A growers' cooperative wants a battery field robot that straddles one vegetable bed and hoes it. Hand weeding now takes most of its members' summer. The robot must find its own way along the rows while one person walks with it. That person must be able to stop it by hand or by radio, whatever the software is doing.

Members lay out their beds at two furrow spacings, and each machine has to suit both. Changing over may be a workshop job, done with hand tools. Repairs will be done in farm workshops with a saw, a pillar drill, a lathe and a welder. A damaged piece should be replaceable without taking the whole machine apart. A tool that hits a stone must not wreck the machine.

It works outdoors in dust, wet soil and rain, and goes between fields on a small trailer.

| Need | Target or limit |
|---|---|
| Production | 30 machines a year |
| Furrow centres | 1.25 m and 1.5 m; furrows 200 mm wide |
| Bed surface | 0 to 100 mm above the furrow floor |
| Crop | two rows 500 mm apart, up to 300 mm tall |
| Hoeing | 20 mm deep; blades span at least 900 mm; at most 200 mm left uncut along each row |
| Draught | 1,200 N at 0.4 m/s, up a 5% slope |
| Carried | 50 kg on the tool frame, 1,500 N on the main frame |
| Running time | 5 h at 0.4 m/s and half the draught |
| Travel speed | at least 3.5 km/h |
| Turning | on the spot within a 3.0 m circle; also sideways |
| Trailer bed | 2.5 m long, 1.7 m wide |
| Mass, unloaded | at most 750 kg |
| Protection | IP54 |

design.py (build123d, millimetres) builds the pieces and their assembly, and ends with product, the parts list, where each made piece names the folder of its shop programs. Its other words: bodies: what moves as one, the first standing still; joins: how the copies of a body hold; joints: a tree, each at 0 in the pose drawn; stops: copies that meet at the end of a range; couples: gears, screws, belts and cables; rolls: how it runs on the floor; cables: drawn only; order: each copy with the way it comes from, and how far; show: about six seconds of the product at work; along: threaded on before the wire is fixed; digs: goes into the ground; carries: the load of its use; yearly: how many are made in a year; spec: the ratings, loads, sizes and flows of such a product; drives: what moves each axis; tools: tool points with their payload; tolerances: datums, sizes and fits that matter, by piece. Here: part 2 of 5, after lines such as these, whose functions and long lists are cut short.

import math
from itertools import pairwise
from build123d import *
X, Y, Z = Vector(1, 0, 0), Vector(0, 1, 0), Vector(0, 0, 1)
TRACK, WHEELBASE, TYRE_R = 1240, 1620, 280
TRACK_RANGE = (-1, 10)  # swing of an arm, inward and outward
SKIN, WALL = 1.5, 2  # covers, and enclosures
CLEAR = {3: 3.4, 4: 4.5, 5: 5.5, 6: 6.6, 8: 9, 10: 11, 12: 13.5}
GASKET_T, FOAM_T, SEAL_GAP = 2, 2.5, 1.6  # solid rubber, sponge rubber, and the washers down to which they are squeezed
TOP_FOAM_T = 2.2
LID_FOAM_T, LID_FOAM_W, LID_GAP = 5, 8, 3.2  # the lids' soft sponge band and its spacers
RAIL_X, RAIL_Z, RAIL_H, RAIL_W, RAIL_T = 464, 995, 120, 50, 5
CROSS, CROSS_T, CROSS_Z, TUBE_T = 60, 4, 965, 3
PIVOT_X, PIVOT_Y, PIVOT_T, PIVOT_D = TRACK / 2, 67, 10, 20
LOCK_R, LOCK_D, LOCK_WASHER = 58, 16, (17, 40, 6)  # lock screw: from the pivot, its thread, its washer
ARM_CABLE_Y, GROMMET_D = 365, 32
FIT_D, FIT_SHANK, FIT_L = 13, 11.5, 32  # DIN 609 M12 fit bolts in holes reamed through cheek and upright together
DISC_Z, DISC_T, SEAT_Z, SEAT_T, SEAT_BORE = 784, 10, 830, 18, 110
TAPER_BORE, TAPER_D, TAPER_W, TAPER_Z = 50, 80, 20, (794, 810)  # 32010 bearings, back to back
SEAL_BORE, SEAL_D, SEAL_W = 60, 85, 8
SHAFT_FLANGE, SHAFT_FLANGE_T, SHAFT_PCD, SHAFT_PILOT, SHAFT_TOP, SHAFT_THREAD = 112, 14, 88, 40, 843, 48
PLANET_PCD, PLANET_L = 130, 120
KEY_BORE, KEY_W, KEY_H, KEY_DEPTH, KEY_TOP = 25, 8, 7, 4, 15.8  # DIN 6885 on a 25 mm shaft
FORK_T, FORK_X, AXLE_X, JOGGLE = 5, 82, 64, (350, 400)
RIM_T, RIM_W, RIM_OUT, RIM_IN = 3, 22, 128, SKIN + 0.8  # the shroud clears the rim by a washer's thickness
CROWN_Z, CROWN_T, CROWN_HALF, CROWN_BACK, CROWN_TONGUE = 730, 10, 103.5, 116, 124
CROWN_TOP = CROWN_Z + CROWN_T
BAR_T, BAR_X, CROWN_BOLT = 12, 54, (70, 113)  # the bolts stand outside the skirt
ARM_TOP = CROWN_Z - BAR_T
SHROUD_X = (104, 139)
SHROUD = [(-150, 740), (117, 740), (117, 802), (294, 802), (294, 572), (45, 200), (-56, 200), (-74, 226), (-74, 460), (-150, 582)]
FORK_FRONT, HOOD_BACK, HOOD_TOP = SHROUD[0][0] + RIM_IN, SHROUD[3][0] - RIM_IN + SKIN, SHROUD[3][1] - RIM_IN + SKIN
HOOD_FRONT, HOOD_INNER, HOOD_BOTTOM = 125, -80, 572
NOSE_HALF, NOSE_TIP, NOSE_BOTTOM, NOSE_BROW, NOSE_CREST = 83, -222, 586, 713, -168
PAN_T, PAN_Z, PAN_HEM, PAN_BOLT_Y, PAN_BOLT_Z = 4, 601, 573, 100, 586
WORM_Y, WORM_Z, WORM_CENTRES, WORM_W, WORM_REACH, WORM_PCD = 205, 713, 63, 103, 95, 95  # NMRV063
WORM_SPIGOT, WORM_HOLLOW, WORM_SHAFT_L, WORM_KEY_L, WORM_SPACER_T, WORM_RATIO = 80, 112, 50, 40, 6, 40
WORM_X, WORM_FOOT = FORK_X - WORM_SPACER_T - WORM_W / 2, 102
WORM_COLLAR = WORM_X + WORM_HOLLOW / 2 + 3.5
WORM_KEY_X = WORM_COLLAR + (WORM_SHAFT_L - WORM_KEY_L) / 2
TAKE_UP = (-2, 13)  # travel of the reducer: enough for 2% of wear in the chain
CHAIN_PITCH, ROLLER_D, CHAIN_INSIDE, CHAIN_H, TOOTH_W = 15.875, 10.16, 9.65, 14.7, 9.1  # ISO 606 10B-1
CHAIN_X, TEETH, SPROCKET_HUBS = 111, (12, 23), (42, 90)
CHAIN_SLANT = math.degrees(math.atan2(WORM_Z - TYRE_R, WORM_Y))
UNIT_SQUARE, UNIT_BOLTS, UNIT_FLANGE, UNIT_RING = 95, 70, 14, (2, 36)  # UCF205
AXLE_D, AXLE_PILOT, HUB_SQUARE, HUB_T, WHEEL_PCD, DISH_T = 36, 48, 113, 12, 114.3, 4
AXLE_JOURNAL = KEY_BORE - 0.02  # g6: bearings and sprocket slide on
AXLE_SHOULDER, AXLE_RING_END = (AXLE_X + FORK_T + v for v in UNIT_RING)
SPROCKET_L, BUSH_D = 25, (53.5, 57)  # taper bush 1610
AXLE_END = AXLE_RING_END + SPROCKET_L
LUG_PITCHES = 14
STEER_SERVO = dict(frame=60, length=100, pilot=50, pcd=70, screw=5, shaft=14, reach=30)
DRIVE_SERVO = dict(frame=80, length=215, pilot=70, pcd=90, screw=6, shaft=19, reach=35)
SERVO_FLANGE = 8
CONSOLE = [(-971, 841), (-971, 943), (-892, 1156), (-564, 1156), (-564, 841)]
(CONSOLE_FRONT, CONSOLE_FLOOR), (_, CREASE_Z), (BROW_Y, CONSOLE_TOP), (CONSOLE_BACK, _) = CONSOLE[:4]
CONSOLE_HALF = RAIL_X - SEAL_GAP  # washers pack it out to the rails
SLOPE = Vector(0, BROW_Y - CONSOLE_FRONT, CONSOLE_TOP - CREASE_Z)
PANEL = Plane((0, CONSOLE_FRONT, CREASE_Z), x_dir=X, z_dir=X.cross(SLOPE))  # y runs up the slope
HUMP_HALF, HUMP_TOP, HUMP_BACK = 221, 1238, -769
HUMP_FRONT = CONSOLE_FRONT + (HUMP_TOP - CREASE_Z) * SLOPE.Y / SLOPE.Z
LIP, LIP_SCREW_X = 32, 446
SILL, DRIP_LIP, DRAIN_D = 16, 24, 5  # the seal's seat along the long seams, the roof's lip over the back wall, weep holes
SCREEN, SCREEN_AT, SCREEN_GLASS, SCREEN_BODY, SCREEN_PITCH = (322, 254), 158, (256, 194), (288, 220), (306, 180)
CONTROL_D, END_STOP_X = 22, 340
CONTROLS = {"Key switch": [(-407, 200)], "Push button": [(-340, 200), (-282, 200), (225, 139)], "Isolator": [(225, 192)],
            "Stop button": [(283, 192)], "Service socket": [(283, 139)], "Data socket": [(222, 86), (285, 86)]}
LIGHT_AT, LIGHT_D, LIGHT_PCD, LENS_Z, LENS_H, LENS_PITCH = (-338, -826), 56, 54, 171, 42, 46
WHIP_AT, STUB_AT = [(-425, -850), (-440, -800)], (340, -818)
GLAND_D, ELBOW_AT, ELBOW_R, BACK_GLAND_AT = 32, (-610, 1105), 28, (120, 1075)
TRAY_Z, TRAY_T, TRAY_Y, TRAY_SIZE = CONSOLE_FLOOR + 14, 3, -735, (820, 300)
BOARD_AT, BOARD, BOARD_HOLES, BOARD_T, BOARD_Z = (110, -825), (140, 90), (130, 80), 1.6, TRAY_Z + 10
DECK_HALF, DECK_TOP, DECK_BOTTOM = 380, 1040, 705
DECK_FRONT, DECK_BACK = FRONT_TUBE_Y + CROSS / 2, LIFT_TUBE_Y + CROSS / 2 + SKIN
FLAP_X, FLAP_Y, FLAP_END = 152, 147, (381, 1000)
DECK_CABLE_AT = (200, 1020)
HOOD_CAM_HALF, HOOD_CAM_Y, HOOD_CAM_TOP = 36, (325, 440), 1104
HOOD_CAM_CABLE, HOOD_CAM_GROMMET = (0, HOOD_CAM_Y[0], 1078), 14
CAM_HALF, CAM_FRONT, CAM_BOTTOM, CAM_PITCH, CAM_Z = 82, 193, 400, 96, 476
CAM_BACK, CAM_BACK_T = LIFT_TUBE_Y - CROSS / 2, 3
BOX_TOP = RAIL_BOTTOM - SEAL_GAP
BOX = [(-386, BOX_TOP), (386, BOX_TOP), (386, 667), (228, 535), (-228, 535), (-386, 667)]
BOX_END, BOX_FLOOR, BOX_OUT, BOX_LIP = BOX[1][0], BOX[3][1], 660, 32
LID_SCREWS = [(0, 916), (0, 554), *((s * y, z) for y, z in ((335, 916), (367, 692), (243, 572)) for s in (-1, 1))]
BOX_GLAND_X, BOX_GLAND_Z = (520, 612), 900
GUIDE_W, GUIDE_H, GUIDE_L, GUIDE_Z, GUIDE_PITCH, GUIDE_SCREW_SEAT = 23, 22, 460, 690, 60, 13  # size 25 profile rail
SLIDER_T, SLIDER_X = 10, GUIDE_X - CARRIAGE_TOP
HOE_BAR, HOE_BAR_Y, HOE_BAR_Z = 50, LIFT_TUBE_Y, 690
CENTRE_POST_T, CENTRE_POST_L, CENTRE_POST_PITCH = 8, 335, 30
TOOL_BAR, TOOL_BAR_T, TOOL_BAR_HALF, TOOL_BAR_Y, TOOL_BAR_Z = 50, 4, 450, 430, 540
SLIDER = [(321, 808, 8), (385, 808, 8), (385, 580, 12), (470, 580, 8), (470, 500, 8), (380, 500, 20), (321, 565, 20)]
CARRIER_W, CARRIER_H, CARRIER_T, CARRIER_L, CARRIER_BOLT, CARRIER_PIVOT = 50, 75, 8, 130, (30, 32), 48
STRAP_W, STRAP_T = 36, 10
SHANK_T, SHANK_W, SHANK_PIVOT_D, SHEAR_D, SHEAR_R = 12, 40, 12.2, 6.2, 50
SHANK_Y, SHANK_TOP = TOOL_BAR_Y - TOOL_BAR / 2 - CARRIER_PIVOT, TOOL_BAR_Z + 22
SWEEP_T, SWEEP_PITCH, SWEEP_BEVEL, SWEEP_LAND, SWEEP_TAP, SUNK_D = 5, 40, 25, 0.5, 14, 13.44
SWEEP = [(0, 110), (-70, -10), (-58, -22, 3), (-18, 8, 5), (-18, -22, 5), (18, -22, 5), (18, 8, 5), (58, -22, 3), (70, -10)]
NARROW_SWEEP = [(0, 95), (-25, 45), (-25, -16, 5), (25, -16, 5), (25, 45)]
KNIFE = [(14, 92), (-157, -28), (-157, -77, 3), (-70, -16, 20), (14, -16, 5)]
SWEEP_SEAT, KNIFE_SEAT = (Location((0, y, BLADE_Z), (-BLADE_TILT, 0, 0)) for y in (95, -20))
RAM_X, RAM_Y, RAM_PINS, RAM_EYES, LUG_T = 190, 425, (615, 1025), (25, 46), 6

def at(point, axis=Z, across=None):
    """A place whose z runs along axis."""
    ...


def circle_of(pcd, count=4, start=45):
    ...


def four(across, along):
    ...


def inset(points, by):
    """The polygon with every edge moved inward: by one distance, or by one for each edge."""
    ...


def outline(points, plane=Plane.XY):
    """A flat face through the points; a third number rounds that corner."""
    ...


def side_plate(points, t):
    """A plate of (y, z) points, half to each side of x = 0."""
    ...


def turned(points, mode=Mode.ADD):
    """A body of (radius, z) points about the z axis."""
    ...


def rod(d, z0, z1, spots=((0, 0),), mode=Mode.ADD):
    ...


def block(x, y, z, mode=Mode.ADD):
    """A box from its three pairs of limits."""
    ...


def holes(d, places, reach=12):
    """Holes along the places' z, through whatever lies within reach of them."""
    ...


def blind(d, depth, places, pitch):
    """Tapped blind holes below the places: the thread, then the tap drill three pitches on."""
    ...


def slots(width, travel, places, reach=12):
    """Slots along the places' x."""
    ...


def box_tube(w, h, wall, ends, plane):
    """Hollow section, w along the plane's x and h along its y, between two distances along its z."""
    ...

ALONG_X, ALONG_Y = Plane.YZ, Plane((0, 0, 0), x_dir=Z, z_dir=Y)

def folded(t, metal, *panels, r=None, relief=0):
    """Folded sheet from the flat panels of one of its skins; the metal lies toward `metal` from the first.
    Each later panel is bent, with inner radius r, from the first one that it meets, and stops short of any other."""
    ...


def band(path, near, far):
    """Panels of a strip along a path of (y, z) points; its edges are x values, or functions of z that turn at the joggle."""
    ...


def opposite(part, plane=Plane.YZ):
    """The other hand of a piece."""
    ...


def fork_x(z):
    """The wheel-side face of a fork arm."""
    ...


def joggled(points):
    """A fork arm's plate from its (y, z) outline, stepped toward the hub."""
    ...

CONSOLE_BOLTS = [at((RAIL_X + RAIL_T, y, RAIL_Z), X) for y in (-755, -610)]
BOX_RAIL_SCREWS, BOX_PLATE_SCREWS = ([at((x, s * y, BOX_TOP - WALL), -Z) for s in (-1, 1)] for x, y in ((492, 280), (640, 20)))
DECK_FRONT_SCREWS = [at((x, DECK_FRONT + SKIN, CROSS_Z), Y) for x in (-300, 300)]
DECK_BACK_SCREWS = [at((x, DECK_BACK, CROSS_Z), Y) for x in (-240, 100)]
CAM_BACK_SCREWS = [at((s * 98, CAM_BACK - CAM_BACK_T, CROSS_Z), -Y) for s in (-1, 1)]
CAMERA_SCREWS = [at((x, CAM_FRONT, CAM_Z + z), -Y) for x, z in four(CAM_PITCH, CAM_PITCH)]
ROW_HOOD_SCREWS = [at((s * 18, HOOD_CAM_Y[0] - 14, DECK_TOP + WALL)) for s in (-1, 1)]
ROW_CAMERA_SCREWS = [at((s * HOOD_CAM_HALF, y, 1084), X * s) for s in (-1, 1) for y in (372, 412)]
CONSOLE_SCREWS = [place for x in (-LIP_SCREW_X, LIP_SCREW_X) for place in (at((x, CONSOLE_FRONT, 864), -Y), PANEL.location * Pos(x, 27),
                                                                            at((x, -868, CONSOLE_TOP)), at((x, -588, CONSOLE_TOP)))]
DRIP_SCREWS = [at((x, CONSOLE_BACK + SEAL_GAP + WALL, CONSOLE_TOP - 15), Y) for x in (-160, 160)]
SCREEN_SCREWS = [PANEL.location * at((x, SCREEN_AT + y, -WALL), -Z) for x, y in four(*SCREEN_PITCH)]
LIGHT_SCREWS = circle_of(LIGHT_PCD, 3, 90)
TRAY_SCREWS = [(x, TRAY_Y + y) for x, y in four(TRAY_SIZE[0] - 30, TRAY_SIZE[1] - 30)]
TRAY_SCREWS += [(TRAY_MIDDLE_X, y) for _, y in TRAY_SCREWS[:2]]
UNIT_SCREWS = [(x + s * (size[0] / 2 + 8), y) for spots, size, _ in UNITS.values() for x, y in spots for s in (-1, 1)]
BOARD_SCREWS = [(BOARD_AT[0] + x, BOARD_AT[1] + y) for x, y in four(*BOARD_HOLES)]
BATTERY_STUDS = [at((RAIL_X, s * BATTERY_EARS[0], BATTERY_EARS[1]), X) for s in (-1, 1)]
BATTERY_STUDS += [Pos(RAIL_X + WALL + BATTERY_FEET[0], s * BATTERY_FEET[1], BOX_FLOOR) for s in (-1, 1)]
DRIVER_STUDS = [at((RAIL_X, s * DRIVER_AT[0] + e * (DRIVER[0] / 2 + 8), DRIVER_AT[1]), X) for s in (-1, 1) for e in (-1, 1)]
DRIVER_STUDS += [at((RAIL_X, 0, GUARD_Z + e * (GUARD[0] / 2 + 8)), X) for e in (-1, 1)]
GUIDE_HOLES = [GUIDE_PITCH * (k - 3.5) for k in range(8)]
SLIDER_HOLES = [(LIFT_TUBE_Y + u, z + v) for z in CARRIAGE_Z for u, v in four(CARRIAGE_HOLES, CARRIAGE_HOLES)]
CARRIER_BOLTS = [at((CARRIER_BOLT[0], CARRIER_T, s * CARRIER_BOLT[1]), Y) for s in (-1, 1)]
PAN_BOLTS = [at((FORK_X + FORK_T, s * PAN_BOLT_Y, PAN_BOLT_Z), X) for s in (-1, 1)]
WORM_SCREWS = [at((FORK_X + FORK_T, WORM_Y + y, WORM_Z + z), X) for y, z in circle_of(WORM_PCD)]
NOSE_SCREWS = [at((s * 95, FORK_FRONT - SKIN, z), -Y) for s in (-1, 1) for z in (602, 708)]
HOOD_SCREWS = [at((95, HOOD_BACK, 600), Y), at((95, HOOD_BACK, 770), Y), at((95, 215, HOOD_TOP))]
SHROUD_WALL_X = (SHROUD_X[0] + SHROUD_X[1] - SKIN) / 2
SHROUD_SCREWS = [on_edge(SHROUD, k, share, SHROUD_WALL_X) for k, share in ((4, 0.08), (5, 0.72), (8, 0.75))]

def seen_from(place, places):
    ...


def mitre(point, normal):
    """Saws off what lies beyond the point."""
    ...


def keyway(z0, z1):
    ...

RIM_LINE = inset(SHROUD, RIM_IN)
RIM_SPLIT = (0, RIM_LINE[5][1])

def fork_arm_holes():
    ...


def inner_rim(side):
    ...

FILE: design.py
def make_inner_rim_b():
    with BuildPart() as p:
        inner_rim(1)
    return p.part


def make_outer_arm_a():
    """It is also the back of the chain case; the reducer slides in its slots to tension the chain."""
    points = inset(SHROUD, [CROWN_T + BAR_T] + [RIM_IN + RIM_T + 0.1] * 9)
    along_chain, travel = Y.rotate(Axis.X, CHAIN_SLANT), TAKE_UP[1] - TAKE_UP[0]
    middle = along_chain * (sum(TAKE_UP) / 2)
    with BuildPart() as p:
        joggled([(*q, 4) if k in (2, 3, 4, 5, 6, 7, 9) else q for k, q in enumerate(points)])
        fork_arm_holes()
        slots(CLEAR[8], travel, [at(q.position + middle, X, along_chain) for q in WORM_SCREWS])
        slots(40, travel, [at(Vector(FORK_X, WORM_Y, WORM_Z) + middle, X, along_chain)])
    return p.part


def make_front_rim_a():
    with BuildPart() as p:
        folded(RIM_T, Y, *band([(FORK_FRONT, ARM_TOP), *RIM_LINE[:5:-1], (-0.2, RIM_SPLIT[1])], fork_x, RIM_OUT))
        holes(CLINCH[5][0], NOSE_SCREWS[2:])
        holes(CLINCH[4][0], SHROUD_SCREWS[1:])
    return p.part


def make_back_rim_a():
    with BuildPart() as p:
        folded(RIM_T, Y, *band([(RIM_LINE[1][0], ARM_TOP), *RIM_LINE[2:6], (0.2, RIM_SPLIT[1])], fork_x, RIM_OUT))
        holes(CLINCH[5][0], HOOD_SCREWS)
        holes(CLINCH[4][0], SHROUD_SCREWS[:1])
    return p.part


def make_outer_arm_b():
    return opposite(make_outer_arm_a())


def make_front_rim_b():
    return opposite(make_front_rim_a())


def make_back_rim_b():
    return opposite(make_back_rim_a())


def make_mud_pan():
    """It ties the two fork arms together close under the motor, 41 mm above the tread."""
    y, top = PAN_BOLT_Y + 16, PAN_Z + PAN_T
    with BuildPart() as p:
        folded(PAN_T, -Z, [(-FORK_X, -y, top), (FORK_X, -y, top), (FORK_X, y, top), (-FORK_X, y, top)],
               *[[(x, -y, top), (x, y, top), (x, y, PAN_HEM, 6), (x, -y, PAN_HEM, 6)] for x in (-FORK_X, FORK_X)])
        holes(CLEAR[8], PAN_BOLTS, 3 * FORK_X)
    return p.part


def make_shroud_face():
    with BuildPart() as p:
        side_plate([(*q, 2 * SKIN) for q in SHROUD], SKIN)
    return p.part


def shroud_wall(path, metal, screws):
    half = SHROUD_WALL_X - SHROUD_X[0]
    folded(SKIN, metal, *band(path, -half, half))
    holes(CLEAR[4], seen_from(Pos(SHROUD_WALL_X, 0, 0), screws))


def make_shroud_front_wall():
    with BuildPart() as p:
        shroud_wall([(59.9, CROWN_TOP), SHROUD[0], *SHROUD[:5:-1], (-0.1, SHROUD[5][1])], -Z, SHROUD_SCREWS[1:])
    return p.part


def make_shroud_back_wall():
    with BuildPart() as p:
        shroud_wall([(60.1, CROWN_TOP), *SHROUD[1:6], (0.1, SHROUD[5][1])], -Z, SHROUD_SCREWS[:1])
    return p.part


def make_nose():
    h, y0, y1, z0, z1, out = NOSE_HALF, NOSE_TIP, FORK_FRONT - SKIN, NOSE_BOTTOM, CROWN_TOP, CROWN_HALF
    with BuildPart() as p:
        folded(SKIN, Y, [(-h, y0, z0), (h, y0, z0), (h, y0, NOSE_BROW), (-h, y0, NOSE_BROW)],
               [(-h, y0, NOSE_BROW), (h, y0, NOSE_BROW), (h, NOSE_CREST, z1), (-h, NOSE_CREST, z1)],
               [(-h, NOSE_CREST, z1), (h, NOSE_CREST, z1), (h, y1 + 1.2, z1), (-h, y1 + 1.2, z1)],
               [(-h, y0, z0), (h, y0, z0), (h, y1, z0), (-h, y1, z0)],
               *[[(x, y0, z0), (x, y1, z0), (x, y1, z1), (x, NOSE_CREST, z1), (x, y0, NOSE_BROW)] for x in (-h, h)],
               *[[(s * h, y1, z0 + 2), (s * out, y1, z0 + 2, 2), (s * out, y1, z1 - 2, 2), (s * h, y1, z1 - 2)] for s in (-1, 1)])
        holes(CLEAR[5], NOSE_SCREWS)
    return p.part


HOOD_GROMMET_AT = (-50, 156)  # the drive's cables come in here, before the upright's open side


def make_hood_a():
    x0, x1, y0, y1, z0, z1 = HOOD_INNER, CROWN_HALF, HOOD_FRONT, HOOD_BACK, HOOD_BOTTOM, HOOD_TOP
    with BuildPart() as p:
        folded(SKIN, -Y, [(x0, y1, z0), (x1, y1, z0), (x1, y1, z1), (x0, y1, z1)],
               [(x0, y1, z1), (x1, y1, z1), (x1, y0, z1), (x0, y0, z1)],
               [(x0, y1, z0), (FORK_X - 2, y1, z0), (FORK_X - 2, y0, z0), (x0, y0, z0)],
               [(x0, y1, z0), (x0, y1, z1), (x0, y0, z1), (x0, y0, z0)])
        holes(CLEAR[5], HOOD_SCREWS)
        holes(GROMMET_D, [Pos(*HOOD_GROMMET_AT, z1)])
    return p.part


def make_hood_b():
    return opposite(make_hood_a())


# ---------------------------------------------------------------- axle
AXLE_OUTSIDE = [(AXLE_JOURNAL / 2 - 1, -AXLE_RING_END), (AXLE_JOURNAL / 2, 1 - AXLE_RING_END), (AXLE_JOURNAL / 2, -AXLE_SHOULDER), (AXLE_D / 2 - 2, -AXLE_SHOULDER), (AXLE_D / 2, 2 - AXLE_SHOULDER), (AXLE_D / 2, -6),
                (AXLE_PILOT / 2 - 1, -6), (AXLE_PILOT / 2, -5), (AXLE_PILOT / 2, DISH_T), (AXLE_D / 2, DISH_T), (AXLE_D / 2, AXLE_SHOULDER - 2), (AXLE_D / 2 - 2, AXLE_SHOULDER), (AXLE_JOURNAL / 2, AXLE_SHOULDER),
                (AXLE_JOURNAL / 2, AXLE_END - 1), (AXLE_JOURNAL / 2 - 1, AXLE_END)]
AXLE_KEYWAY = AXLE_RING_END


def make_axle():
    """The flange stands on the chain's side of the pilot, so the wheel comes off inboard once the inner arm is unbolted."""
    with BuildPart() as p:
        turned([(0, -AXLE_RING_END), *AXLE_OUTSIDE, (0, AXLE_END)])
        with BuildSketch(Plane((0, KEY_BORE / 2 - KEY_DEPTH, AXLE_KEYWAY + SPROCKET_L / 2 + 2), x_dir=Z, z_dir=Y)):
            SlotCenterToCenter(SPROCKET_L + 4, KEY_W)
        extrude(amount=KEY_H, mode=Mode.SUBTRACT)
    return p.part


def make_wheel_flange():
    with BuildPart() as p:
        with BuildSketch():
            RectangleRounded(HUB_SQUARE, HUB_SQUARE, 16)
            Circle(AXLE_D / 2 + 0.15, mode=Mode.SUBTRACT)
            with Locations(*circle_of(WHEEL_PCD)):
                Circle(6, mode=Mode.SUBTRACT)
        extrude(amount=HUB_T)
    return p.part


# ---------------------------------------------------------------- console
TRAY_SIDE = inset(CONSOLE, [WALL + SEAL_GAP] * 3 + [0, 0])


def make_console_tray():
    """The notches between its lips are welded shut and ground flat under the seal"""
    h, floor = CONSOLE_HALF, [TRAY_SIDE[0], TRAY_SIDE[4]]
    lips = []
    for s in (-1, 1):
        for a, b in pairwise(TRAY_SIDE[:4]):
            a, b = Vector(s * h, *a), Vector(s * h, *b)
            way, lip = (b - a).normalized(), X * (-s * LIP)
            a, b = a + way * 6, b - way * (SILL + 1 if b.Y > CONSOLE_BACK - 1 else 6)
            lips.append([tuple(a), tuple(b), (*(b + lip), 4), (*(a + lip), 4)])
    lips += band([floor[0], (floor[0][0], CONSOLE_FLOOR + SILL)], LIP + 2 - h, h - LIP - 2)
    with BuildPart() as p:
        folded(WALL, Z, [(-h, *floor[0]), (h, *floor[0]), (h, *floor[1]), (-h, *floor[1])], *[[(x, *q) for q in TRAY_SIDE] for x in (-h, h)], *lips)
        holes(CLINCH[5][0], CONSOLE_SCREWS, 8)
        holes(CLEAR[8], CONSOLE_BOLTS, 3 * h)
        holes(GLAND_D + 0.5, [at((0, *ELBOW_AT), X)], 2 * h)
        holes(STANDOFF[5], [Pos(*q, CONSOLE_FLOOR) for q in TRAY_SCREWS])
        holes(DRAIN_D, [Pos(x, CONSOLE_FRONT + 24, CONSOLE_FLOOR) for x in (-400, 400)])
    return p.part


def make_console_back():
    h, z0, z1 = CONSOLE_HALF - WALL, CONSOLE_FLOOR + WALL, CONSOLE_TOP - WALL - SEAL_GAP
    with BuildPart() as p:
        folded(WALL, -Y, [(-h, 0, z0, 3), (h, 0, z0, 3), (h, 0, z1), (-h, 0, z1)], *band([(0, z1), (-SILL, z1)], -h, h))
        holes(CLINCH[5][0], seen_from(Pos(0, CONSOLE_BACK, 0), DRIP_SCREWS), 7)
        holes(GLAND_D + 0.5, [at((BACK_GLAND_AT[0], 0, BACK_GLAND_AT[1]), Y)])
    return p.part


def make_console_front():
    h, k, y0 = CONSOLE_HALF, HUMP_HALF, CONSOLE_FRONT
    with BuildPart() as p:
        folded(WALL, Y, [(-h, y0, CREASE_Z), (h, y0, CREASE_Z), (h, BROW_Y, CONSOLE_TOP), (k, BROW_Y, CONSOLE_TOP), (k, HUMP_FRONT, HUMP_TOP),
                         (-k, HUMP_FRONT, HUMP_TOP), (-k, BROW_Y, CONSOLE_TOP), (-h, BROW_Y, CONSOLE_TOP)],
               *band(CONSOLE[:2], -h, h), *band([(HUMP_FRONT, HUMP_TOP), (HUMP_BACK, HUMP_TOP), (HUMP_BACK, CONSOLE_TOP)], -k, k))
        with BuildSketch(PANEL):
            with Locations((0, SCREEN_AT)):
                RectangleRounded(SCREEN_BODY[0] + 2, SCREEN_BODY[1] + 2, 3)
            with Locations(*[q for spots in CONTROLS.values() for q in spots]):
                Circle(CONTROL_D / 2 + 0.15)
        extrude(amount=-2 * WALL, mode=Mode.SUBTRACT)
        holes(CLEAR[4], SCREEN_SCREWS, 6)
        holes(CLEAR[5], CONSOLE_SCREWS[0::4] + CONSOLE_SCREWS[1::4], 6)
    return p.part


INSIDE_PANEL = WALL * SLOPE.length / SLOPE.Z  # the sloping panel's thickness along y


def make_console_top():
    """Its back edge folds down over the back wall: the lip sheds the rain and keeps the seal pressed between the screws."""
    h, k, y0, y1, y2 = CONSOLE_HALF, HUMP_HALF - 8, BROW_Y + INSIDE_PANEL, HUMP_BACK - 8, CONSOLE_BACK + SEAL_GAP + WALL
    with BuildPart() as p:
        folded(WALL, -Z, [(-h, y0, 0), (-k, y0, 0), (-k, y1, 0, 6), (k, y1, 0, 6), (k, y0, 0), (h, y0, 0), (h, y2, 0), (-h, y2, 0)], *band([(y2, 0), (y2, -DRIP_LIP)], -h, h))
        holes(CLEAR[5], seen_from(Pos(0, 0, CONSOLE_TOP), DRIP_SCREWS), 6)
        holes(CLEAR[5], [Pos(q.position.X, q.position.Y) for q in CONSOLE_SCREWS[2::4] + CONSOLE_SCREWS[3::4]])
        holes(CLINCH[5][0], [Pos(LIGHT_AT[0] + x, LIGHT_AT[1] + y) for x, y in LIGHT_SCREWS])
        holes(12, [Pos(*LIGHT_AT)])
        holes(8.3, [Pos(*STUB_AT)])
    return p.part


def make_hump_cheek():
    points = inset([(BROW_Y, CONSOLE_TOP), (HUMP_FRONT, HUMP_TOP, WALL + 0.5), (HUMP_BACK, HUMP_TOP, WALL + 0.5), (HUMP_BACK, CONSOLE_TOP)], [WALL, WALL, WALL, 0])
    with BuildPart() as p:
        side_plate(points, WALL)
    return p.part


def make_electronics_plate():
    with BuildPart() as p:
        with BuildSketch():
            RectangleRounded(*TRAY_SIZE, 8)
            for d, spots in ((CLEAR[5], TRAY_SCREWS), (CLINCH[4][0], UNIT_SCREWS), (STANDOFF[3], BOARD_SCREWS)):
                with Locations(*[(x, y - TRAY_Y) for x, y in spots]):
                    Circle(d / 2, mode=Mode.SUBTRACT)
        extrude(amount=TRAY_T)
    return p.part


def make_stop_board():
    with BuildPart() as p:
        with BuildSketch():
            Rectangle(*BOARD)
            with GridLocations(*BOARD_HOLES, 2, 2):
                Circle(1.6, mode=Mode.SUBTRACT)
        extrude(amount=BOARD_T)
    return p.part


# ---------------------------------------------------------------- deck, camera housings and side boxes
def make_deck():
    """Open below, it shades the weed camera; the flap falls away under the lift's lugs."""
    h, y0, y1, z = DECK_HALF, DECK_FRONT + SKIN, DECK_BACK, DECK_TOP
    with BuildPart() as p:
        folded(SKIN, -Z, [(-h, y0, z), (h, y0, z), (h, FLAP_Y, z), (FLAP_X, FLAP_Y, z), (FLAP_X, y1, z), (-h, y1, z)],
               [(FLAP_X + 2, FLAP_Y, z), (h - 6, FLAP_Y, z), (h - 6, *FLAP_END, 4), (FLAP_X + 2, *FLAP_END)],
               [(6 - h, y1, z), (FLAP_X, y1, z), (FLAP_X, y1, CROSS_Z - 15, 4), (6 - h, y1, CROSS_Z - 15, 4)],
               *[[(x, y0, z), (x, FLAP_Y - 6, z), (x, FLAP_Y - 6, DECK_BOTTOM, 10), (x, y0, DECK_BOTTOM)] for x in (-h, h)])
        holes(CLEAR[6], DECK_BACK_SCREWS)
        holes(CLINCH[5][0], ROW_HOOD_SCREWS)
    return p.part


def make_deck_front():
    with BuildPart() as p:
        extrude(outline([(-DECK_HALF, DECK_BOTTOM), (DECK_HALF, DECK_BOTTOM), (DECK_HALF, DECK_TOP, 3), (-DECK_HALF, DECK_TOP, 3)], Plane.XZ), -SKIN)
        holes(CLEAR[6], seen_from(Pos(0, DECK_FRONT, 0), DECK_FRONT_SCREWS))
        holes(20, [at((DECK_CABLE_AT[0], 0, DECK_CABLE_AT[1]), Y)])
    return p.part


def make_deck_cheek():
    with BuildPart() as p:
        side_plate([(FLAP_Y + 20, DECK_TOP - SKIN), (FLAP_END[0], DECK_TOP - SKIN), (FLAP_END[0], FLAP_END[1] - SKIN), (FLAP_Y + 20, DECK_TOP - 5)], SKIN)
    return p.part


def make_row_camera_hood():
    h, (y0, y1), z0, z1 = HOOD_CAM_HALF, HOOD_CAM_Y, DECK_TOP + WALL, HOOD_CAM_TOP
    with BuildPart() as p:
        folded(WALL, -Z, [(-h, y0, z1), (h, y0, z1), (h, y1, z1), (-h, y1, z1)], *band([(y0, z1), (y0, z0), (y0 - 24, z0)], -h, h),
               *[[(x, y0, z1), (x, y1, z1), (x, y1, 1072, 4), (x, 385, 1070, 10), (x, 360, z0 + 5, 6), (x, y0, z0 + 5)] for x in (-h, h)])
        holes(CLEAR[5], ROW_HOOD_SCREWS, 6)
        holes(CLEAR[4], ROW_CAMERA_SCREWS, 6)
        holes(HOOD_CAM_GROMMET, [at(HOOD_CAM_CABLE, Y)])
    return p.part


def make_camera_housing():
    h, y0, y1, z0, z1 = CAM_HALF, CAM_FRONT, CAM_BACK - CAM_BACK_T, CAM_BOTTOM, CROSS_Z + CROSS / 2
    with BuildPart() as p:
        folded(SKIN, Y, [(-h, y0, z0), (h, y0, z0), (h, y0, z1), (-h, y0, z1)], *[[(x, y0, z0), (x, y1, z0), (x, y1, z1), (x, y0, z1)] for x in (-h, h)],
               [(-h, y0, z0), (h, y0, z0), (h, y1, z0), (-h, y1, z0)])
        holes(CLEAR[4], CAMERA_SCREWS)
        holes(56, [Pos(0, y0 + 46, z0)])
    return p.part


def make_camera_back():
    h, ear, z1 = CAM_HALF, CAM_HALF + 28, CROSS_Z + CROSS / 2
    half = [(h, CAM_BOTTOM), (h, CROSS_Z - 50, 6), (ear, CROSS_Z - 22, 6), (ear, z1, 4)]
    with BuildPart() as p:
        extrude(outline(half + [(-q[0], *q[1:]) for q in half[::-1]], Plane.XZ), CAM_BACK_T)
        holes(CLEAR[6], seen_from(Pos(0, CAM_BACK, 0), CAM_BACK_SCREWS))
    return p.part


def lid_holes(d, x):
    holes(d, [at((x, *q), X) for q in LID_SCREWS], 6)


def make_side_box():
    """Its corner seams and the mitres of its lips are welded shut and ground flat under the gasket"""
    ring = lambda points: list(pairwise(points[1:] + points[:1]))
    lips = [[(BOX_OUT, *q) for q in (a, b, d, c)] for (a, b), (c, d) in zip(ring(BOX), ring(inset(BOX, BOX_LIP)))]
    with BuildPart() as p:
        folded(WALL, X, [(RAIL_X, *q) for q in BOX], *[[(RAIL_X, *a), (RAIL_X, *b), (BOX_OUT, *b), (BOX_OUT, *a)] for a, b in ring(BOX)], *lips, relief=WALL)
        lid_holes(CLINCH[5][0], BOX_OUT)
        holes(6, BATTERY_STUDS)
        holes(4, DRIVER_STUDS)
        holes(DRAIN_D, [Pos(BOX_OUT - 22, y, BOX_FLOOR) for y in (-200, 200)])
        holes(GLAND_D + 0.5, [at((x, 0, BOX_GLAND_Z), Y) for x in BOX_GLAND_X], 2 * BOX_END)
    return p.part


def spanner_openings(z):
    """The arms' pivot nuts and lock screws are reached through these, from inside the box."""
    across, middle, swing = LOCK_WASHER[1] + 4, math.radians(sum(TRACK_RANGE) / 2), math.radians(TRACK_RANGE[1] - TRACK_RANGE[0])
    holes(across, [Pos(PIVOT_X, s * PIVOT_Y, z) for s in (-1, 1)], 4)
    slots(across, LOCK_R * swing, [Pos(PIVOT_X + LOCK_R * math.sin(middle), s * (PIVOT_Y + LOCK_R * math.cos(middle)), z) for s in (-1, 1)], 4)


def make_box_top():
    """The four screws that hang the box pass through it."""
    y, lip, z = BOX_END - WALL, BOX_END - BOX_LIP - 1, BOX_TOP
    with BuildPart() as p:
        folded(WALL, -Z, [(RAIL_X + WALL, -y, z), (BOX_OUT, -y, z), (BOX_OUT, y, z), (RAIL_X + WALL, y, z)],
               [(BOX_OUT, -y, z), (BOX_OUT, y, z), (BOX_OUT, lip, z - BOX_LIP), (BOX_OUT, -lip, z - BOX_LIP)])
        lid_holes(CLINCH[5][0], BOX_OUT)
        holes(CLEAR[8], BOX_RAIL_SCREWS + BOX_PLATE_SCREWS)
        spanner_openings(z)
    return p.part


def make_top_gasket():
    """It seals the box to the lower pivot plate, whose slots the lock washers cover."""
    half = [(586, 160, 6), (612, 160, 6), (BOX_OUT - 2 * WALL, 141, 6)]
    with BuildPart() as p:
        extrude(outline(half + [(x, -y, r) for x, y, r in half[::-1]]), TOP_FOAM_T)
        spanner_openings(0)
        holes(WASHER[8][1], [Pos(q.position.X, q.position.Y) for q in BOX_PLATE_SCREWS])
    return p.part

def make_box_gasket():
    """A narrow band of soft closed-cell EPDM sponge outside the screws, which the flat lid can squeeze by a third."""
    with BuildPart() as p:
        side_plate(inset(BOX, 4), LID_FOAM_T)
        extrude(outline(inset(BOX, 4 + LID_FOAM_W), Plane.YZ), LID_FOAM_T, both=True, mode=Mode.SUBTRACT)
    return p.part


def make_box_lid():
    with BuildPart() as p:
        side_plate([(*q, 3) for q in BOX], WALL)
        lid_holes(CLEAR[5], 0)
    return p.part


# ---------------------------------------------------------------- hoe
def make_slider():
    """Screwed to two carriages. The pair is welded on a gauge taken from the mounted guides; the columns' spring takes up the rest."""
    with BuildPart() as p:
        side_plate(SLIDER, SLIDER_T)
        with BuildSketch(Plane.YZ), Locations((TOOL_BAR_Y, TOOL_BAR_Z)):
            RectangleRounded(TOOL_BAR + 0.3, TOOL_BAR + 0.3, 2 * TOOL_BAR_T)
        extrude(amount=SLIDER_T, both=True, mode=Mode.SUBTRACT)
        holes(CLEAR[6], [at((0, *q), X) for q in SLIDER_HOLES])
    return p.part


HOE_BAR_HALF = SLIDER_X - SLIDER_T


def make_hoe_bar():
    with BuildPart() as p:
        box_tube(HOE_BAR, HOE_BAR, TUBE_T, (-HOE_BAR_HALF, HOE_BAR_HALF), ALONG_X)
        holes(4, [Pos(0, 0, -HOE_BAR / 2)])
    return p.part


def make_tool_bar():
    with BuildPart() as p:
        box_tube(TOOL_BAR, TOOL_BAR, TOOL_BAR_T, (-TOOL_BAR_HALF, TOOL_BAR_HALF), ALONG_X)
    return p.part


def make_shank_carrier():
    """It clamps anywhere along the tool bar, either way up. The shank hangs on its long leg by a pivot bolt and an M6 shear bolt,
    which lets it swing back at about 1.1 kN on the blade; the shank would bend at 2.8 kN."""
    w, h, t = CARRIER_W, CARRIER_H, CARRIER_T
    with BuildPart() as p:
        extrude(outline([(0, 0), (w, 0), (w, t), (t, t), (t, h), (0, h)]), CARRIER_L / 2, both=True)
        holes(CLEAR[12], CARRIER_BOLTS)
        holes(SHANK_PIVOT_D, [at((0, CARRIER_PIVOT, 0), X)])
        holes(SHEAR_D, [at((0, CARRIER_PIVOT, s * SHEAR_R), X) for s in (-1, 1)])
    return p.part


def make_carrier_strap():
    with BuildPart() as p:
        with BuildSketch():
            RectangleRounded(STRAP_W, 2 * CARRIER_BOLT[1] + STRAP_W, 6)
            with GridLocations(1, 2 * CARRIER_BOLT[1], 1, 2):
                Circle(CLEAR[12] / 2, mode=Mode.SUBTRACT)
        extrude(amount=STRAP_T)
    return p.part


def make_centre_post():
    """It takes a further tool, midway between the rows."""
    with BuildPart() as p:
        with BuildSketch(Plane.XZ):
            with Locations((0, 15 - CENTRE_POST_L / 2)):
                RectangleRounded(50, CENTRE_POST_L, 8)
            with Locations(*[(0, 60 - CENTRE_POST_L + CENTRE_POST_PITCH * k) for k in range(5)]):
                Circle(CLEAR[10] / 2, mode=Mode.SUBTRACT)
        extrude(amount=CENTRE_POST_T)
    return p.part


def make_lower_lug():
    root, top = HOE_BAR_Y + HOE_BAR / 2 - RAM_Y, HOE_BAR_Z + HOE_BAR / 2 - 6 - RAM_PINS[0]
    with BuildPart() as p:
        side_plate([(root, top), (root, 14, 15), (-12, -16, 14), (16, -16, 14), (16, 22, 12), (-20, 26, 8), (-20, top, 8)], LUG_T)
        holes(10.3, [at((0, 0, 0), X)])
    return p.part


def on_blade(seat, along, height=0):
    """The (y, z) of a point that lies so far along a blade and above its top."""
    return tuple((seat * Pos(0, along, SWEEP_T + height)).position)[1:]


def blade_screws(seat, height=0):
    return [seat * at((0, along, height), -Z) for along in (0, SWEEP_PITCH)]


def shank(seat, lower):
    """A shank from the outline below its straight head, listed down the front and up the back."""
    side_plate([(-SHANK_W / 2, SHANK_TOP, 15), (SHANK_W / 2, SHANK_TOP, 15), *lower], SHANK_T)
    holes(SHANK_PIVOT_D, [at((0, 0, TOOL_BAR_Z), X)])
    holes(SHEAR_D, [at((0, 0, TOOL_BAR_Z - SHEAR_R), X)])
    blind(6, SWEEP_TAP, blade_screws(seat, SWEEP_T), 1)


def make_shank():
    """The curved one, for the bed's shoulder."""
    foot = lambda *q: on_blade(SWEEP_SEAT, *q)
    with BuildPart() as p:
        shank(SWEEP_SEAT, [(SHANK_W / 2, 445, 90), (-175, 315, 90), (20, 150, 150), (*foot(50, 25), 15), (*foot(70, 3), 2), foot(70), (*foot(-30), 40), (-2, 116, 150), (-242, 319, 130), (-SHANK_W / 2, 467, 50)])
    return p.part


def make_knife_shank():
    """The straight one, which runs beside a row."""
    foot = lambda *q: on_blade(KNIFE_SEAT, *q)
    with BuildPart() as p:
        shank(KNIFE_SEAT, [(SHANK_W / 2, 440), (14, 130, 30), (*foot(56, 22), 10), foot(56), foot(-14), (*foot(-14, 22), 10), (-14, 130, 30), (-SHANK_W / 2, 440)])
    return p.part


def cutting_edges(points, both=True):
    """The edges that meet at a blade's point, each with the metal on its left."""
    return [(points[-1], points[0])] * both + [(points[0], points[1])]


def blade(points, both=True):
    extrude(outline(points), SWEEP_T)
    for a, b in cutting_edges(points, both):
        edge = (Vector(*b) - Vector(*a)).normalized()
        mitre((*a, SWEEP_LAND), Z.rotate(Axis((0, 0, 0), edge), SWEEP_BEVEL))
    with Locations(*blade_screws(Location())):
        CounterSinkHole(CLEAR[6] / 2, SUNK_D / 2, counter_sink_angle=90)


def make_sweep():
    with BuildPart() as p:
        blade(SWEEP)
    return p.part


def make_narrow_sweep():
    with BuildPart() as p:
        blade(NARROW_SWEEP)
    return p.part


def make_knife_a():
    """It reaches from beside the right row to the middle of the bed."""
    with BuildPart() as p:
        blade(KNIFE, both=False)
    return p.part


def make_knife_b():
    return opposite(make_knife_a())


# ---------------------------------------------------------------- bought: fasteners
COARSE = {3: 0.5, 4: 0.7, 5: 0.8, 6: 1, 8: 1.25, 10: 1.5, 12: 1.75, 16: 2, 20: 2.5}
HEX = {4: (7, 2.8, 3.2, 5), 6: (10, 4, 5.2, 7), 8: (13, 5.3, 6.8, 9.2), 10: (16, 6.4, 8.4, 11.4), 12: (18, 7.5, 10.8, 14.4),
       16: (24, 10, 14.8, 19.6), 20: (30, 12.5, 18, 24)}  # across flats, head, nut, locknut
CAP = {4: (7, 3), 5: (8.5, 4), 6: (10, 5), 8: (13, 6), 10: (16, 8)}  # head, key
BUTTON = {3: (5.7, 2), 4: (7.6, 2.5), 5: (9.5, 3), 6: (10.5, 4), 8: (14, 5)}  # head, key
WASHER = {4: (4.3, 9, 0.8), 6: (6.4, 12, 1.6), 8: (8.4, 16, 1.6)}
CLINCH = {4: (5.4, 7.9, 2), 5: (6.4, 8.7, 2)}  # shank, body, height
CLINCH_SHANK, BLIND_NUT_H, BLIND_NUT_TAP = 0.9, 11, 9
RIVET_NUT = {6: (9, 17), 8: (11, 19)}  # body, depth once it is set
STANDOFF = {3: 4.2, 5: 7.1}


def hexagon(flats, z0, z1, mode=Mode.ADD):
    extrude(outline(circle_of(flats / math.cos(math.pi / 6), 6, 0), Plane.XY.offset(z0)), z1 - z0, mode=mode)


def make_fastener(name):
    """A standard part by its name, such as ISO4762 M8x20."""
    kind, size = name.split()
    d, length = (*map(int, size.lstrip("M").split("x")), 0)[:2]
    with BuildPart() as p:
        if kind == "ISO4017":
            hexagon(HEX[d][0], 0, HEX[d][1])
        elif kind == "ISO4762":
            rod(CAP[d][0], 0, d)
            hexagon(CAP[d][1], 0.45 * d, d, Mode.SUBTRACT)
        elif kind == "ISO7380":
            r, h = BUTTON[d][0] / 2, 0.55 * d
            turned([(0, 0), (r, 0), (r, 0.15 * h), (0.9 * r, 0.4 * h), (0.45 * r, h), (0, h)])
            hexagon(BUTTON[d][1] * 0.7, 0.4 * h, h, Mode.SUBTRACT)
        elif kind == "ISO10642":
            turned([(0, -length), (d / 2, -length), (d / 2, -0.62 * d), (1.12 * d, 0), (0, 0)])
            hexagon(BUTTON[d][1], -0.44 * d, 0, Mode.SUBTRACT)
        elif kind == "ISO10511":
            hexagon(HEX[d][0], 0, HEX[d][2])
            rod(0.9 * HEX[d][0], HEX[d][2], HEX[d][3])
        elif kind == "ISO4035":
            hexagon(HEX[d][0], 0, d / 2)
        elif kind == "ISO7089":
            rod(WASHER[d][1], 0, WASHER[d][2])
        elif kind == "ISO4026":
            rod(d, -length, 0)
            hexagon(d / 2, -0.4 * d, 0, Mode.SUBTRACT)
        elif kind == "CLINCH":
            rod(CLINCH[d][0], -CLINCH_SHANK, 0)
            rod(CLINCH[d][1], 0, CLINCH[d][2])
        else:
            rod(STANDOFF[d] if kind == "STANDOFF" else d, 0, length)
        if kind in ("ISO4017", "ISO4762", "ISO7380"):
            rod(d, -length, 0)
        elif kind not in ("STUD", "ISO4026", "ISO10642"):
            holes(WASHER[d][0] if kind == "ISO7089" else d, [Pos(0, 0)], 30)
    return p.part


def make_fit_bolt():
    with BuildPart() as p:
        hexagon(HEX[12][0], 0, HEX[12][1])
        turned([(0, 0), (FIT_D / 2, 0), (FIT_D / 2, 1 - FIT_SHANK), (6, -FIT_SHANK), (6, -FIT_L), (0, -FIT_L)])
    return p.part


def make_blind_nut():
    """A self-clinching M5 nut whose closed end keeps water out."""
    with BuildPart() as p:
        rod(CLINCH[5][0], -CLINCH_SHANK, 0)
        rod(CLINCH[5][1], 0, BLIND_NUT_H)
        rod(5, -CLINCH_SHANK, BLIND_NUT_TAP, mode=Mode.SUBTRACT)
    return p.part


def make_rivet_nut(d):
    """Closed end. Once set, its head lies flush and its sleeve bulges behind the wall, where the thread begins"""
    body, depth = RIVET_NUT[d]
    with BuildPart() as p:
        rod(body, -depth - 2, 0)
        rod(d, -depth, 0, mode=Mode.SUBTRACT)
        rod(d + 0.6, -CROSS_T, 0, mode=Mode.SUBTRACT)
    return p.part


def make_ring(bore, d, t):
    with BuildPart() as p:
        rod(d, 0, t)
        holes(bore, [Pos(0, 0)])
    return p.part


def make_thin_nut(d, flats, height):
    with BuildPart() as p:
        hexagon(flats, 0, height)
        holes(d, [Pos(0, 0)])
    return p.part


def make_locknut():
    with BuildPart() as p:
        turned([(SHAFT_THREAD / 2, 0), (30.5, 0), (36, 2), (36, 12), (SHAFT_THREAD / 2, 12)])
        with PolarLocations(36, 4), Locations((0, 0, 6)):
            Box(7, 8, 12, mode=Mode.SUBTRACT)
    return p.part


def make_key():
    with BuildPart() as p:
        block((-KEY_W / 2, KEY_W / 2), (0, KEY_H), (0, SPROCKET_L))
    return p.part


# ---------------------------------------------------------------- bought: bearings, drives and wheels
def make_taper_cup():
    with BuildPart() as p:
        turned([(34, 0), (TAPER_D / 2, 0, 1), (TAPER_D / 2, 15.5), (37.5, 15.5)])
    return p.part


def make_taper_cone():
    with BuildPart() as p:
        turned([(TAPER_BORE / 2, 0), (30, 0), (34.05, 0.5), (37.45, 15.5), (33, TAPER_W), (TAPER_BORE / 2, TAPER_W, 1)])
    return p.part


def make_shaft_seal():
    r0, r1 = SEAL_BORE / 2, SEAL_D / 2
    with BuildPart() as p:
        turned([(r0 + 1, 0), (r1, 0), (r1, SEAL_W, 0.8), (r1 - 2, SEAL_W), (r1 - 2, 2), (r0 + 3, 2), (r0 + 2.5, 6.5), (r0, 6.5), (r0, 5)])
    return p.part


def make_flange_unit():
    with BuildPart() as p:
        with BuildSketch():
            RectangleRounded(UNIT_SQUARE, UNIT_SQUARE, 12)
        extrude(amount=UNIT_FLANGE)
        turned([(0, UNIT_FLANGE), (35, UNIT_FLANGE), (33, 27, 3), (26, 27), (26, 24), (0, 24)])
        with Locations(at((0, 40, 20), Y)):  # grease nipple
            Cylinder(3.5, 16)
        rod(34, 0, 30, mode=Mode.SUBTRACT)
        rod(41, 0, 6, mode=Mode.SUBTRACT)
        rod(44.1, 11.95, 20.05, mode=Mode.SUBTRACT)
        holes(12, [Pos(*q) for q in four(UNIT_BOLTS, UNIT_BOLTS)], 30)
    return p.part


SET_SCREWS = [Rot(0, 0, a) * at((0, KEY_BORE / 2 + 6, 31.5), Y) for a in (-60, 60)]


def make_flange_unit_ring():
    with BuildPart() as p:
        turned([(KEY_BORE / 2, UNIT_RING[0], 1), (16.9, UNIT_RING[0]), (16.9, 12), (22, 12), (22, 20), (16.9, 20), (16.9, UNIT_RING[1]), (KEY_BORE / 2, UNIT_RING[1], 1)])
        holes(6, SET_SCREWS, 8)
    return p.part


def make_servo(frame, length, pilot, pcd, screw, shaft, reach):
    """Flange face on z = 0. The short one has its two plugs on the side, the braked one on the end."""
    h, notch = frame / 2, pcd / 2 * math.sqrt(0.5) - CAP[screw][0] / 2 - 1
    with BuildPart() as p:
        with BuildSketch():
            RectangleRounded(frame, frame, 3)
        extrude(amount=-SERVO_FLANGE)
        rod(pilot, 0, 3)
        with BuildSketch(Plane.XY.offset(-SERVO_FLANGE)):
            Rectangle(frame, 2 * notch)
            Rectangle(2 * notch, frame)
        extrude(amount=-0.7 * length)
        rod(frame - 4, -length, -0.7 * length)
        if length > 2 * frame:
            rod(18, -length - 22, -length, [(-17, 0), (17, 0)])
        else:
            for x in (-11, 11):
                block((x - 8, x + 8), (20, h + 18), (-length + 3, -length + 19))
        rod(0.55 * frame + 1, -0.6 * length - 0.2, -12, mode=Mode.SUBTRACT)
        rod(shaft + 0.1, -0.8 * length - 0.2, 3, mode=Mode.SUBTRACT)
        holes(CLEAR[screw], [Pos(*q) for q in circle_of(pcd)], SERVO_FLANGE)
    return p.part


def make_rotor(frame, length, shaft, reach, **_):
    with BuildPart() as p:
        rod(shaft, -0.8 * length, reach)
        rod(0.55 * frame, -0.6 * length, -12.2)
    return p.part


CLAMP_D, CLAMP_W, CLAMP_SCREW = 44, 15, at((15, 6, 0), Y)
PLANET_CLAMP, WORM_CLAMP = Pos(0, 0, PLANET_L - 12.5), Pos(0, 0, 12.5)


def clamp_hub(place, bore):
    """The slit collar with which a reducer grips its motor's shaft."""
    with Locations(place):
        Cylinder(CLAMP_D / 2, CLAMP_W)
        Cylinder(bore / 2, CLAMP_W, mode=Mode.SUBTRACT)
        Box(CLAMP_D, 1.5, CLAMP_W, align=(Align.MIN, Align.CENTER, Align.CENTER), mode=Mode.SUBTRACT)
    for d, middle, reach in ((9.5, 10, 10), (CLEAR[5], -3, 3), (5, -16, 10)):
        holes(d, [place * CLAMP_SCREW * Pos(0, 0, middle)], reach)


def clamp_room(place):
    """The room that the collar turns in, and the way for the key."""
    holes(CLAMP_D + 6, [place], CLAMP_W / 2 + 1)
    holes(10, [place * CLAMP_SCREW * Pos(0, 0, 25)], 25)


def make_planetary_case():
    with BuildPart() as p:
        with BuildSketch():
            RectangleRounded(120, 120, 10)
        extrude(amount=14)
        rod(SEAT_BORE - 0.04, -4, 0)
        rod(115, 14, 98)
        block((-35, 35), (-35, 35), (98, PLANET_L))
        for d, z0, z1 in ((35.1, -4, 20), (96, 20, 86), (30.1, 86, PLANET_L), (STEER_SERVO["pilot"] + 0.04, PLANET_L - 4, PLANET_L)):
            rod(d, z0, z1, mode=Mode.SUBTRACT)
        clamp_room(PLANET_CLAMP)
        holes(CLEAR[8], [Pos(*q) for q in circle_of(PLANET_PCD)], 14)
        rod(5, PLANET_L - 14, PLANET_L, circle_of(STEER_SERVO["pcd"]), Mode.SUBTRACT)
    return p.part


def shaft_key(z0, z1):
    block((-KEY_W / 2, KEY_W / 2), (0, KEY_BORE / 2 - KEY_DEPTH + KEY_H), (z0, z1))


def make_planetary_output():
    with BuildPart() as p:
        rod(KEY_BORE, -50, -4.5)
        shaft_key(-48, -8)
        rod(35, -4.5, 20.1)
        rod(90, 20.1, 62)
        rod(15, 40, 62, mode=Mode.SUBTRACT)
    return p.part


def make_planetary_input():
    with BuildPart() as p:
        rod(14, 41, 80)
        rod(36, 80, 85.9)
        rod(30, 85.9, PLANET_L - 5)
        rod(STEER_SERVO["shaft"], PLANET_L - STEER_SERVO["reach"] - 1, PLANET_L, mode=Mode.SUBTRACT)
        clamp_hub(PLANET_CLAMP, STEER_SERVO["shaft"])
    return p.part


WORM_INPUT = at((0, -WORM_REACH, -WORM_CENTRES), Y)


def make_worm_case():
    """Origin on the output shaft, which runs along x; the worm lies below it, along y."""
    w = WORM_W / 2
    with BuildPart() as p:
        side_plate([(-72, -60, 8), (72, -60, 8), (72, 72, 16), (-72, 72, 16)], WORM_W - 14)
        block((-w + 7, w - 7), (-66, 66), (-WORM_FOOT, -60))
        with Locations(at((0, 0, 0), X)):
            Cylinder(58, WORM_W)
            Cylinder(WORM_SPIGOT / 2, WORM_W + 6)
        with Locations(WORM_INPUT * Pos(0, 0, 85)):
            Cylinder(33, 160)
        block((-42, 42), (-WORM_REACH, 14 - WORM_REACH), (-WORM_CENTRES - 42, -WORM_CENTRES + 42))
        with GridLocations(16, 1, 5, 1), Locations((0, 0, 72)):
            Box(8, 150, 10, mode=Mode.SUBTRACT)
        holes(102, [at((0, 0, 0), X)], 16.1)
        holes(34.1, [at((0, 0, 0), X)], WORM_W)
        holes(32.1, [WORM_INPUT], 157.1)
        clamp_room(WORM_INPUT * WORM_CLAMP)
        holes(DRIVE_SERVO["pilot"] + 0.04, [WORM_INPUT], 4)
        holes(6, [WORM_INPUT * Pos(*q) for q in circle_of(DRIVE_SERVO["pcd"])], 14)
        holes(8, [at((s * w, *q), X) for s in (-1, 1) for q in circle_of(WORM_PCD)], 16)
    return p.part


def make_worm():
    with BuildPart() as p:
        turned([(0, DRIVE_SERVO["reach"] + 1), (DRIVE_SERVO["shaft"] / 2, DRIVE_SERVO["reach"] + 1), (DRIVE_SERVO["shaft"] / 2, 5), (16, 5), (16, 50), (13, 50), (13, 140), (16, 140), (16, 157), (0, 157)])
        clamp_hub(WORM_CLAMP, DRIVE_SERVO["shaft"])
    return p.part


def make_worm_output():
    """Worm wheel and the catalogue's single output shaft, 25 x 50; z = 0 is the middle of the tyre."""
    end = WORM_COLLAR + WORM_SHAFT_L
    with BuildPart() as p:
        rod(34, WORM_X - WORM_HOLLOW / 2, WORM_COLLAR)
        rod(98, WORM_X - 16, WORM_X + 16)
        rod(KEY_BORE, WORM_COLLAR, end)
        shaft_key(WORM_KEY_X, WORM_KEY_X + WORM_KEY_L)
        rod(8.5, end - 22, end, mode=Mode.SUBTRACT)
    return p.part


def pitch_radius(teeth):
    return CHAIN_PITCH / 2 / math.sin(math.pi / teeth)


def sprocket(teeth, hub, start, length):
    """z = 0 is the hub's inner face, which stands at x = start on the fork."""
    r = pitch_radius(teeth)
    with BuildSketch(Plane.XY.offset(CHAIN_X - start)) as wheel:
        Circle(r + 3.2)
        with PolarLocations(r, teeth, 90):
            Circle(ROLLER_D / 2 + 0.05, mode=Mode.SUBTRACT)
            Polygon((-2.4, -4.55), (4.8, -8.4), (4.8, 8.4), (-2.4, 4.55), align=None, mode=Mode.SUBTRACT)
    extrude(wheel.sketch, TOOTH_W / 2, both=True)
    rod(hub, 0, length)


SPROCKET_SCREW = at((0, KEY_BORE / 2 - KEY_DEPTH + KEY_H + 6, WORM_KEY_L - 7), Y)  # it bears on the key


def make_drive_sprocket():
    with BuildPart() as p:
        sprocket(TEETH[0], SPROCKET_HUBS[0], WORM_KEY_X, WORM_KEY_L)
        holes(KEY_BORE, [Pos(0, 0)], 2 * WORM_KEY_L)
        keyway(0, WORM_KEY_L)
        holes(6, [SPROCKET_SCREW], 8)
    return p.part


BUSH = [(0, 0), (BUSH_D[0] / 2, 0), (BUSH_D[1] / 2, SPROCKET_L), (0, SPROCKET_L)]


def make_wheel_sprocket():
    with BuildPart() as p:
        sprocket(TEETH[1], SPROCKET_HUBS[1], AXLE_RING_END, SPROCKET_L)
        turned(BUSH, Mode.SUBTRACT)
    return p.part


def make_taper_bush():
    """Drawn home by its own two grub screws, so that it grips the axle and the key can't hammer; only their sockets are drawn"""
    with BuildPart() as p:
        turned(BUSH)
        holes(AXLE_JOURNAL, [Pos(0, 0)], 2 * SPROCKET_L)
        keyway(0, SPROCKET_L)
        block((-1, 1), (-BUSH_D[1], 0), (0, SPROCKET_L), Mode.SUBTRACT)
        rod(5, SPROCKET_L - 5, SPROCKET_L, circle_of(BUSH_D[1] - 10, 2, 0), Mode.SUBTRACT)
    return p.part


def make_chain():
    """78 links. Origin on the axle, in the chain's middle plane."""
    centres = [complex(WORM_Y, WORM_Z - TYRE_R), 0j]
    radii = [pitch_radius(n) for n in TEETH]
    line, wrap = centres[0] / abs(centres[0]), (radii[1] - radii[0]) / abs(centres[0])
    seated = []
    for c, r, n, way, least in zip(centres, radii, TEETH, (line, -line), (wrap, -wrap)):
        gaps = [complex(*q) for q in circle_of(2, n, 90)]
        seated.append([c + r * g for g in sorted(gaps, key=lambda g: math.atan2((g / way).imag, (g / way).real)) if (g / way).real > least - 0.05])
    rollers = []
    for here, there in (seated, seated[::-1]):
        links = round(abs(there[0] - here[-1]) / CHAIN_PITCH)
        rollers += here + [here[-1] + (there[0] - here[-1]) * k / links for k in range(1, links)]
    with BuildPart() as p:
        for x in (-CHAIN_INSIDE / 2 - 3, CHAIN_INSIDE / 2):
            with BuildSketch(Plane.YZ.offset(x)):
                for grow, mode in ((CHAIN_H / 2, Mode.ADD), (-CHAIN_H / 2, Mode.SUBTRACT)):
                    normals = [line * complex(wrap, s * math.sqrt(1 - wrap ** 2)) for s in (-1, 1)]
                    spot = lambda k, way: (lambda q: (q.real, q.imag))(centres[k] + (radii[k] + grow) * way)
                    with BuildLine():
                        ThreePointArc(spot(0, normals[0]), spot(0, line), spot(0, normals[1]))
                        Line(spot(0, normals[1]), spot(1, normals[1]))
                        ThreePointArc(spot(1, normals[1]), spot(1, -line), spot(1, normals[0]))
                        Line(spot(1, normals[0]), spot(0, normals[0]))
                    make_face(mode=mode)
            extrude(amount=3)
        with Locations(*[at((0, q.real, q.imag), X) for q in rollers]):
            Cylinder(ROLLER_D / 2, CHAIN_INSIDE)
    return p.part


def make_wheel_rim():
    """4.00 x 12 pressed steel wheel; z = 0 is the face under the bolts' heads."""
    bore = AXLE_PILOT / 2 + 0.15
    with BuildPart() as p:
        turned([(165, -51), (152.5, -51), (152.5, -32), (136, -22), (136, 14), (146, 22), (146, 30), (152.5, 34), (152.5, 51), (165, 51), (165, 58, 1), (162, 58, 1), (162, 54), (149.5, 54, 3),
                (149.5, 36, 4), (143, 32, 4), (143, 23.5, 4), (133, 15.5, 4), (133, -23.7, 4), (149.5, -33.7, 4), (149.5, -54, 3), (162, -54), (162, -58, 1), (165, -58, 1)])
        turned([(bore, 0), (80, 0, 10), (100, -16, 16), (122, -16, 12), (134, -2), (134, 4), (121, -12, 9), (101, -12, 12), (81, DISH_T, 14), (bore, DISH_T)])
        with Locations(at((0, -128, 30), (0, 0.6, 0.8))):
            Cylinder(4.5, 32)
        holes(CLEAR[12], [Pos(*q) for q in circle_of(WHEEL_PCD)])
    return p.part


def make_tyre():
    """5.00-12 traction tread: long hooked bars and short shoulder blocks in turn."""
    whole = lambda half: half + [(q[0], -q[1], *q[2:]) for q in half[::-1]]
    bar = [(11, 78), (45, 78), (30, 30), (0, -2), (-5, -15), (-30, -15), (-34, -2), (-4, 30)]
    stud = [(11, 78), (45, 78), (29, 32), (17, 23), (-1, 23), (-3, 32)]
    section = outline(whole([(260, 40), (240, 58), (226, 62), (230, 71), (264, 74), (274, 66), (TYRE_R + 2, 20)]), Plane.XZ.offset(60))
    tread = Solid.extrude(section, Y * 120) & Solid.make_cylinder(TYRE_R, 160, Plane.XY.offset(-80)).rotate(Axis.Z, 180)
    lugs = []
    for side, shape, phase in ((1, bar, 0), (1, stud, 0.5), (-1, bar, 0.5), (-1, stud, 0)):
        lug = Solid.extrude(outline([(s, side * z) for s, z in shape], Plane.YZ.offset(230)), X * 60) & tread
        lugs += [lug.rotate(Axis.Z, 360 * (k + phase) / LUG_PITCHES) for k in range(LUG_PITCHES)]
    with BuildPart() as p:
        turned(whole([(152.5, 40), (152.5, 51), (165.5, 51), (176, 61, 20), (208, 68, 60), (240, 66), (257, 61), (266, 42)]))
        turned(whole([(150, 40), (160, 40), (180, 52), (210, 58), (238, 54), (256, 38)]), Mode.SUBTRACT)
        add(lugs)
    return p.part


RAM_L = RAM_PINS[1] - RAM_PINS[0]


def make_actuator():
    """Origin on the upper pin, which runs along x."""
    w = RAM_EYES[1]
    with BuildPart() as p:
        side_plate([(-25, -55, 6), (76, -55, 6), (76, -18, 12), (20, -18), (20, 18, 14), (-25, 18, 14)], w)
        rod(40, -280, -55)
        rod(46, -175, -55, [(0, 50)])
        rod(RAM_EYES[0] + 0.1, -280, -50, mode=Mode.SUBTRACT)
        holes(10.1, [at((0, 0, 0), X)], w)
    return p.part


def make_actuator_rod():
    with BuildPart() as p:
        rod(RAM_EYES[0], -RAM_L - 12, -152)
        holes(10.1, [at((0, 0, -RAM_L), X)], 20)
    return p.part


GUIDE_WAIST = (12, 16, 2)  # the balls' track in each flank: from, to, depth


def guide_section(length, play=0, mode=Mode.ADD):
    w, (z0, z1, deep) = GUIDE_W / 2 + play, GUIDE_WAIST
    half = [(w, 0), (w, z0 - deep), (w - deep, z0), (w - deep, z1), (w, z1 + deep), (w, GUIDE_H + play)]
    extrude(outline(half + [(-x, z) for x, z in half[::-1]], Plane.XZ), length / 2, both=True, mode=mode)


def make_guide_rail():
    """It lies along y on z = 0."""
    with BuildPart() as p:
        guide_section(GUIDE_L)
        with Locations(*[(0, y, GUIDE_H) for y in GUIDE_HOLES]):
            CounterBoreHole(3.5, 5.5, GUIDE_H - GUIDE_SCREW_SEAT)
    return p.part
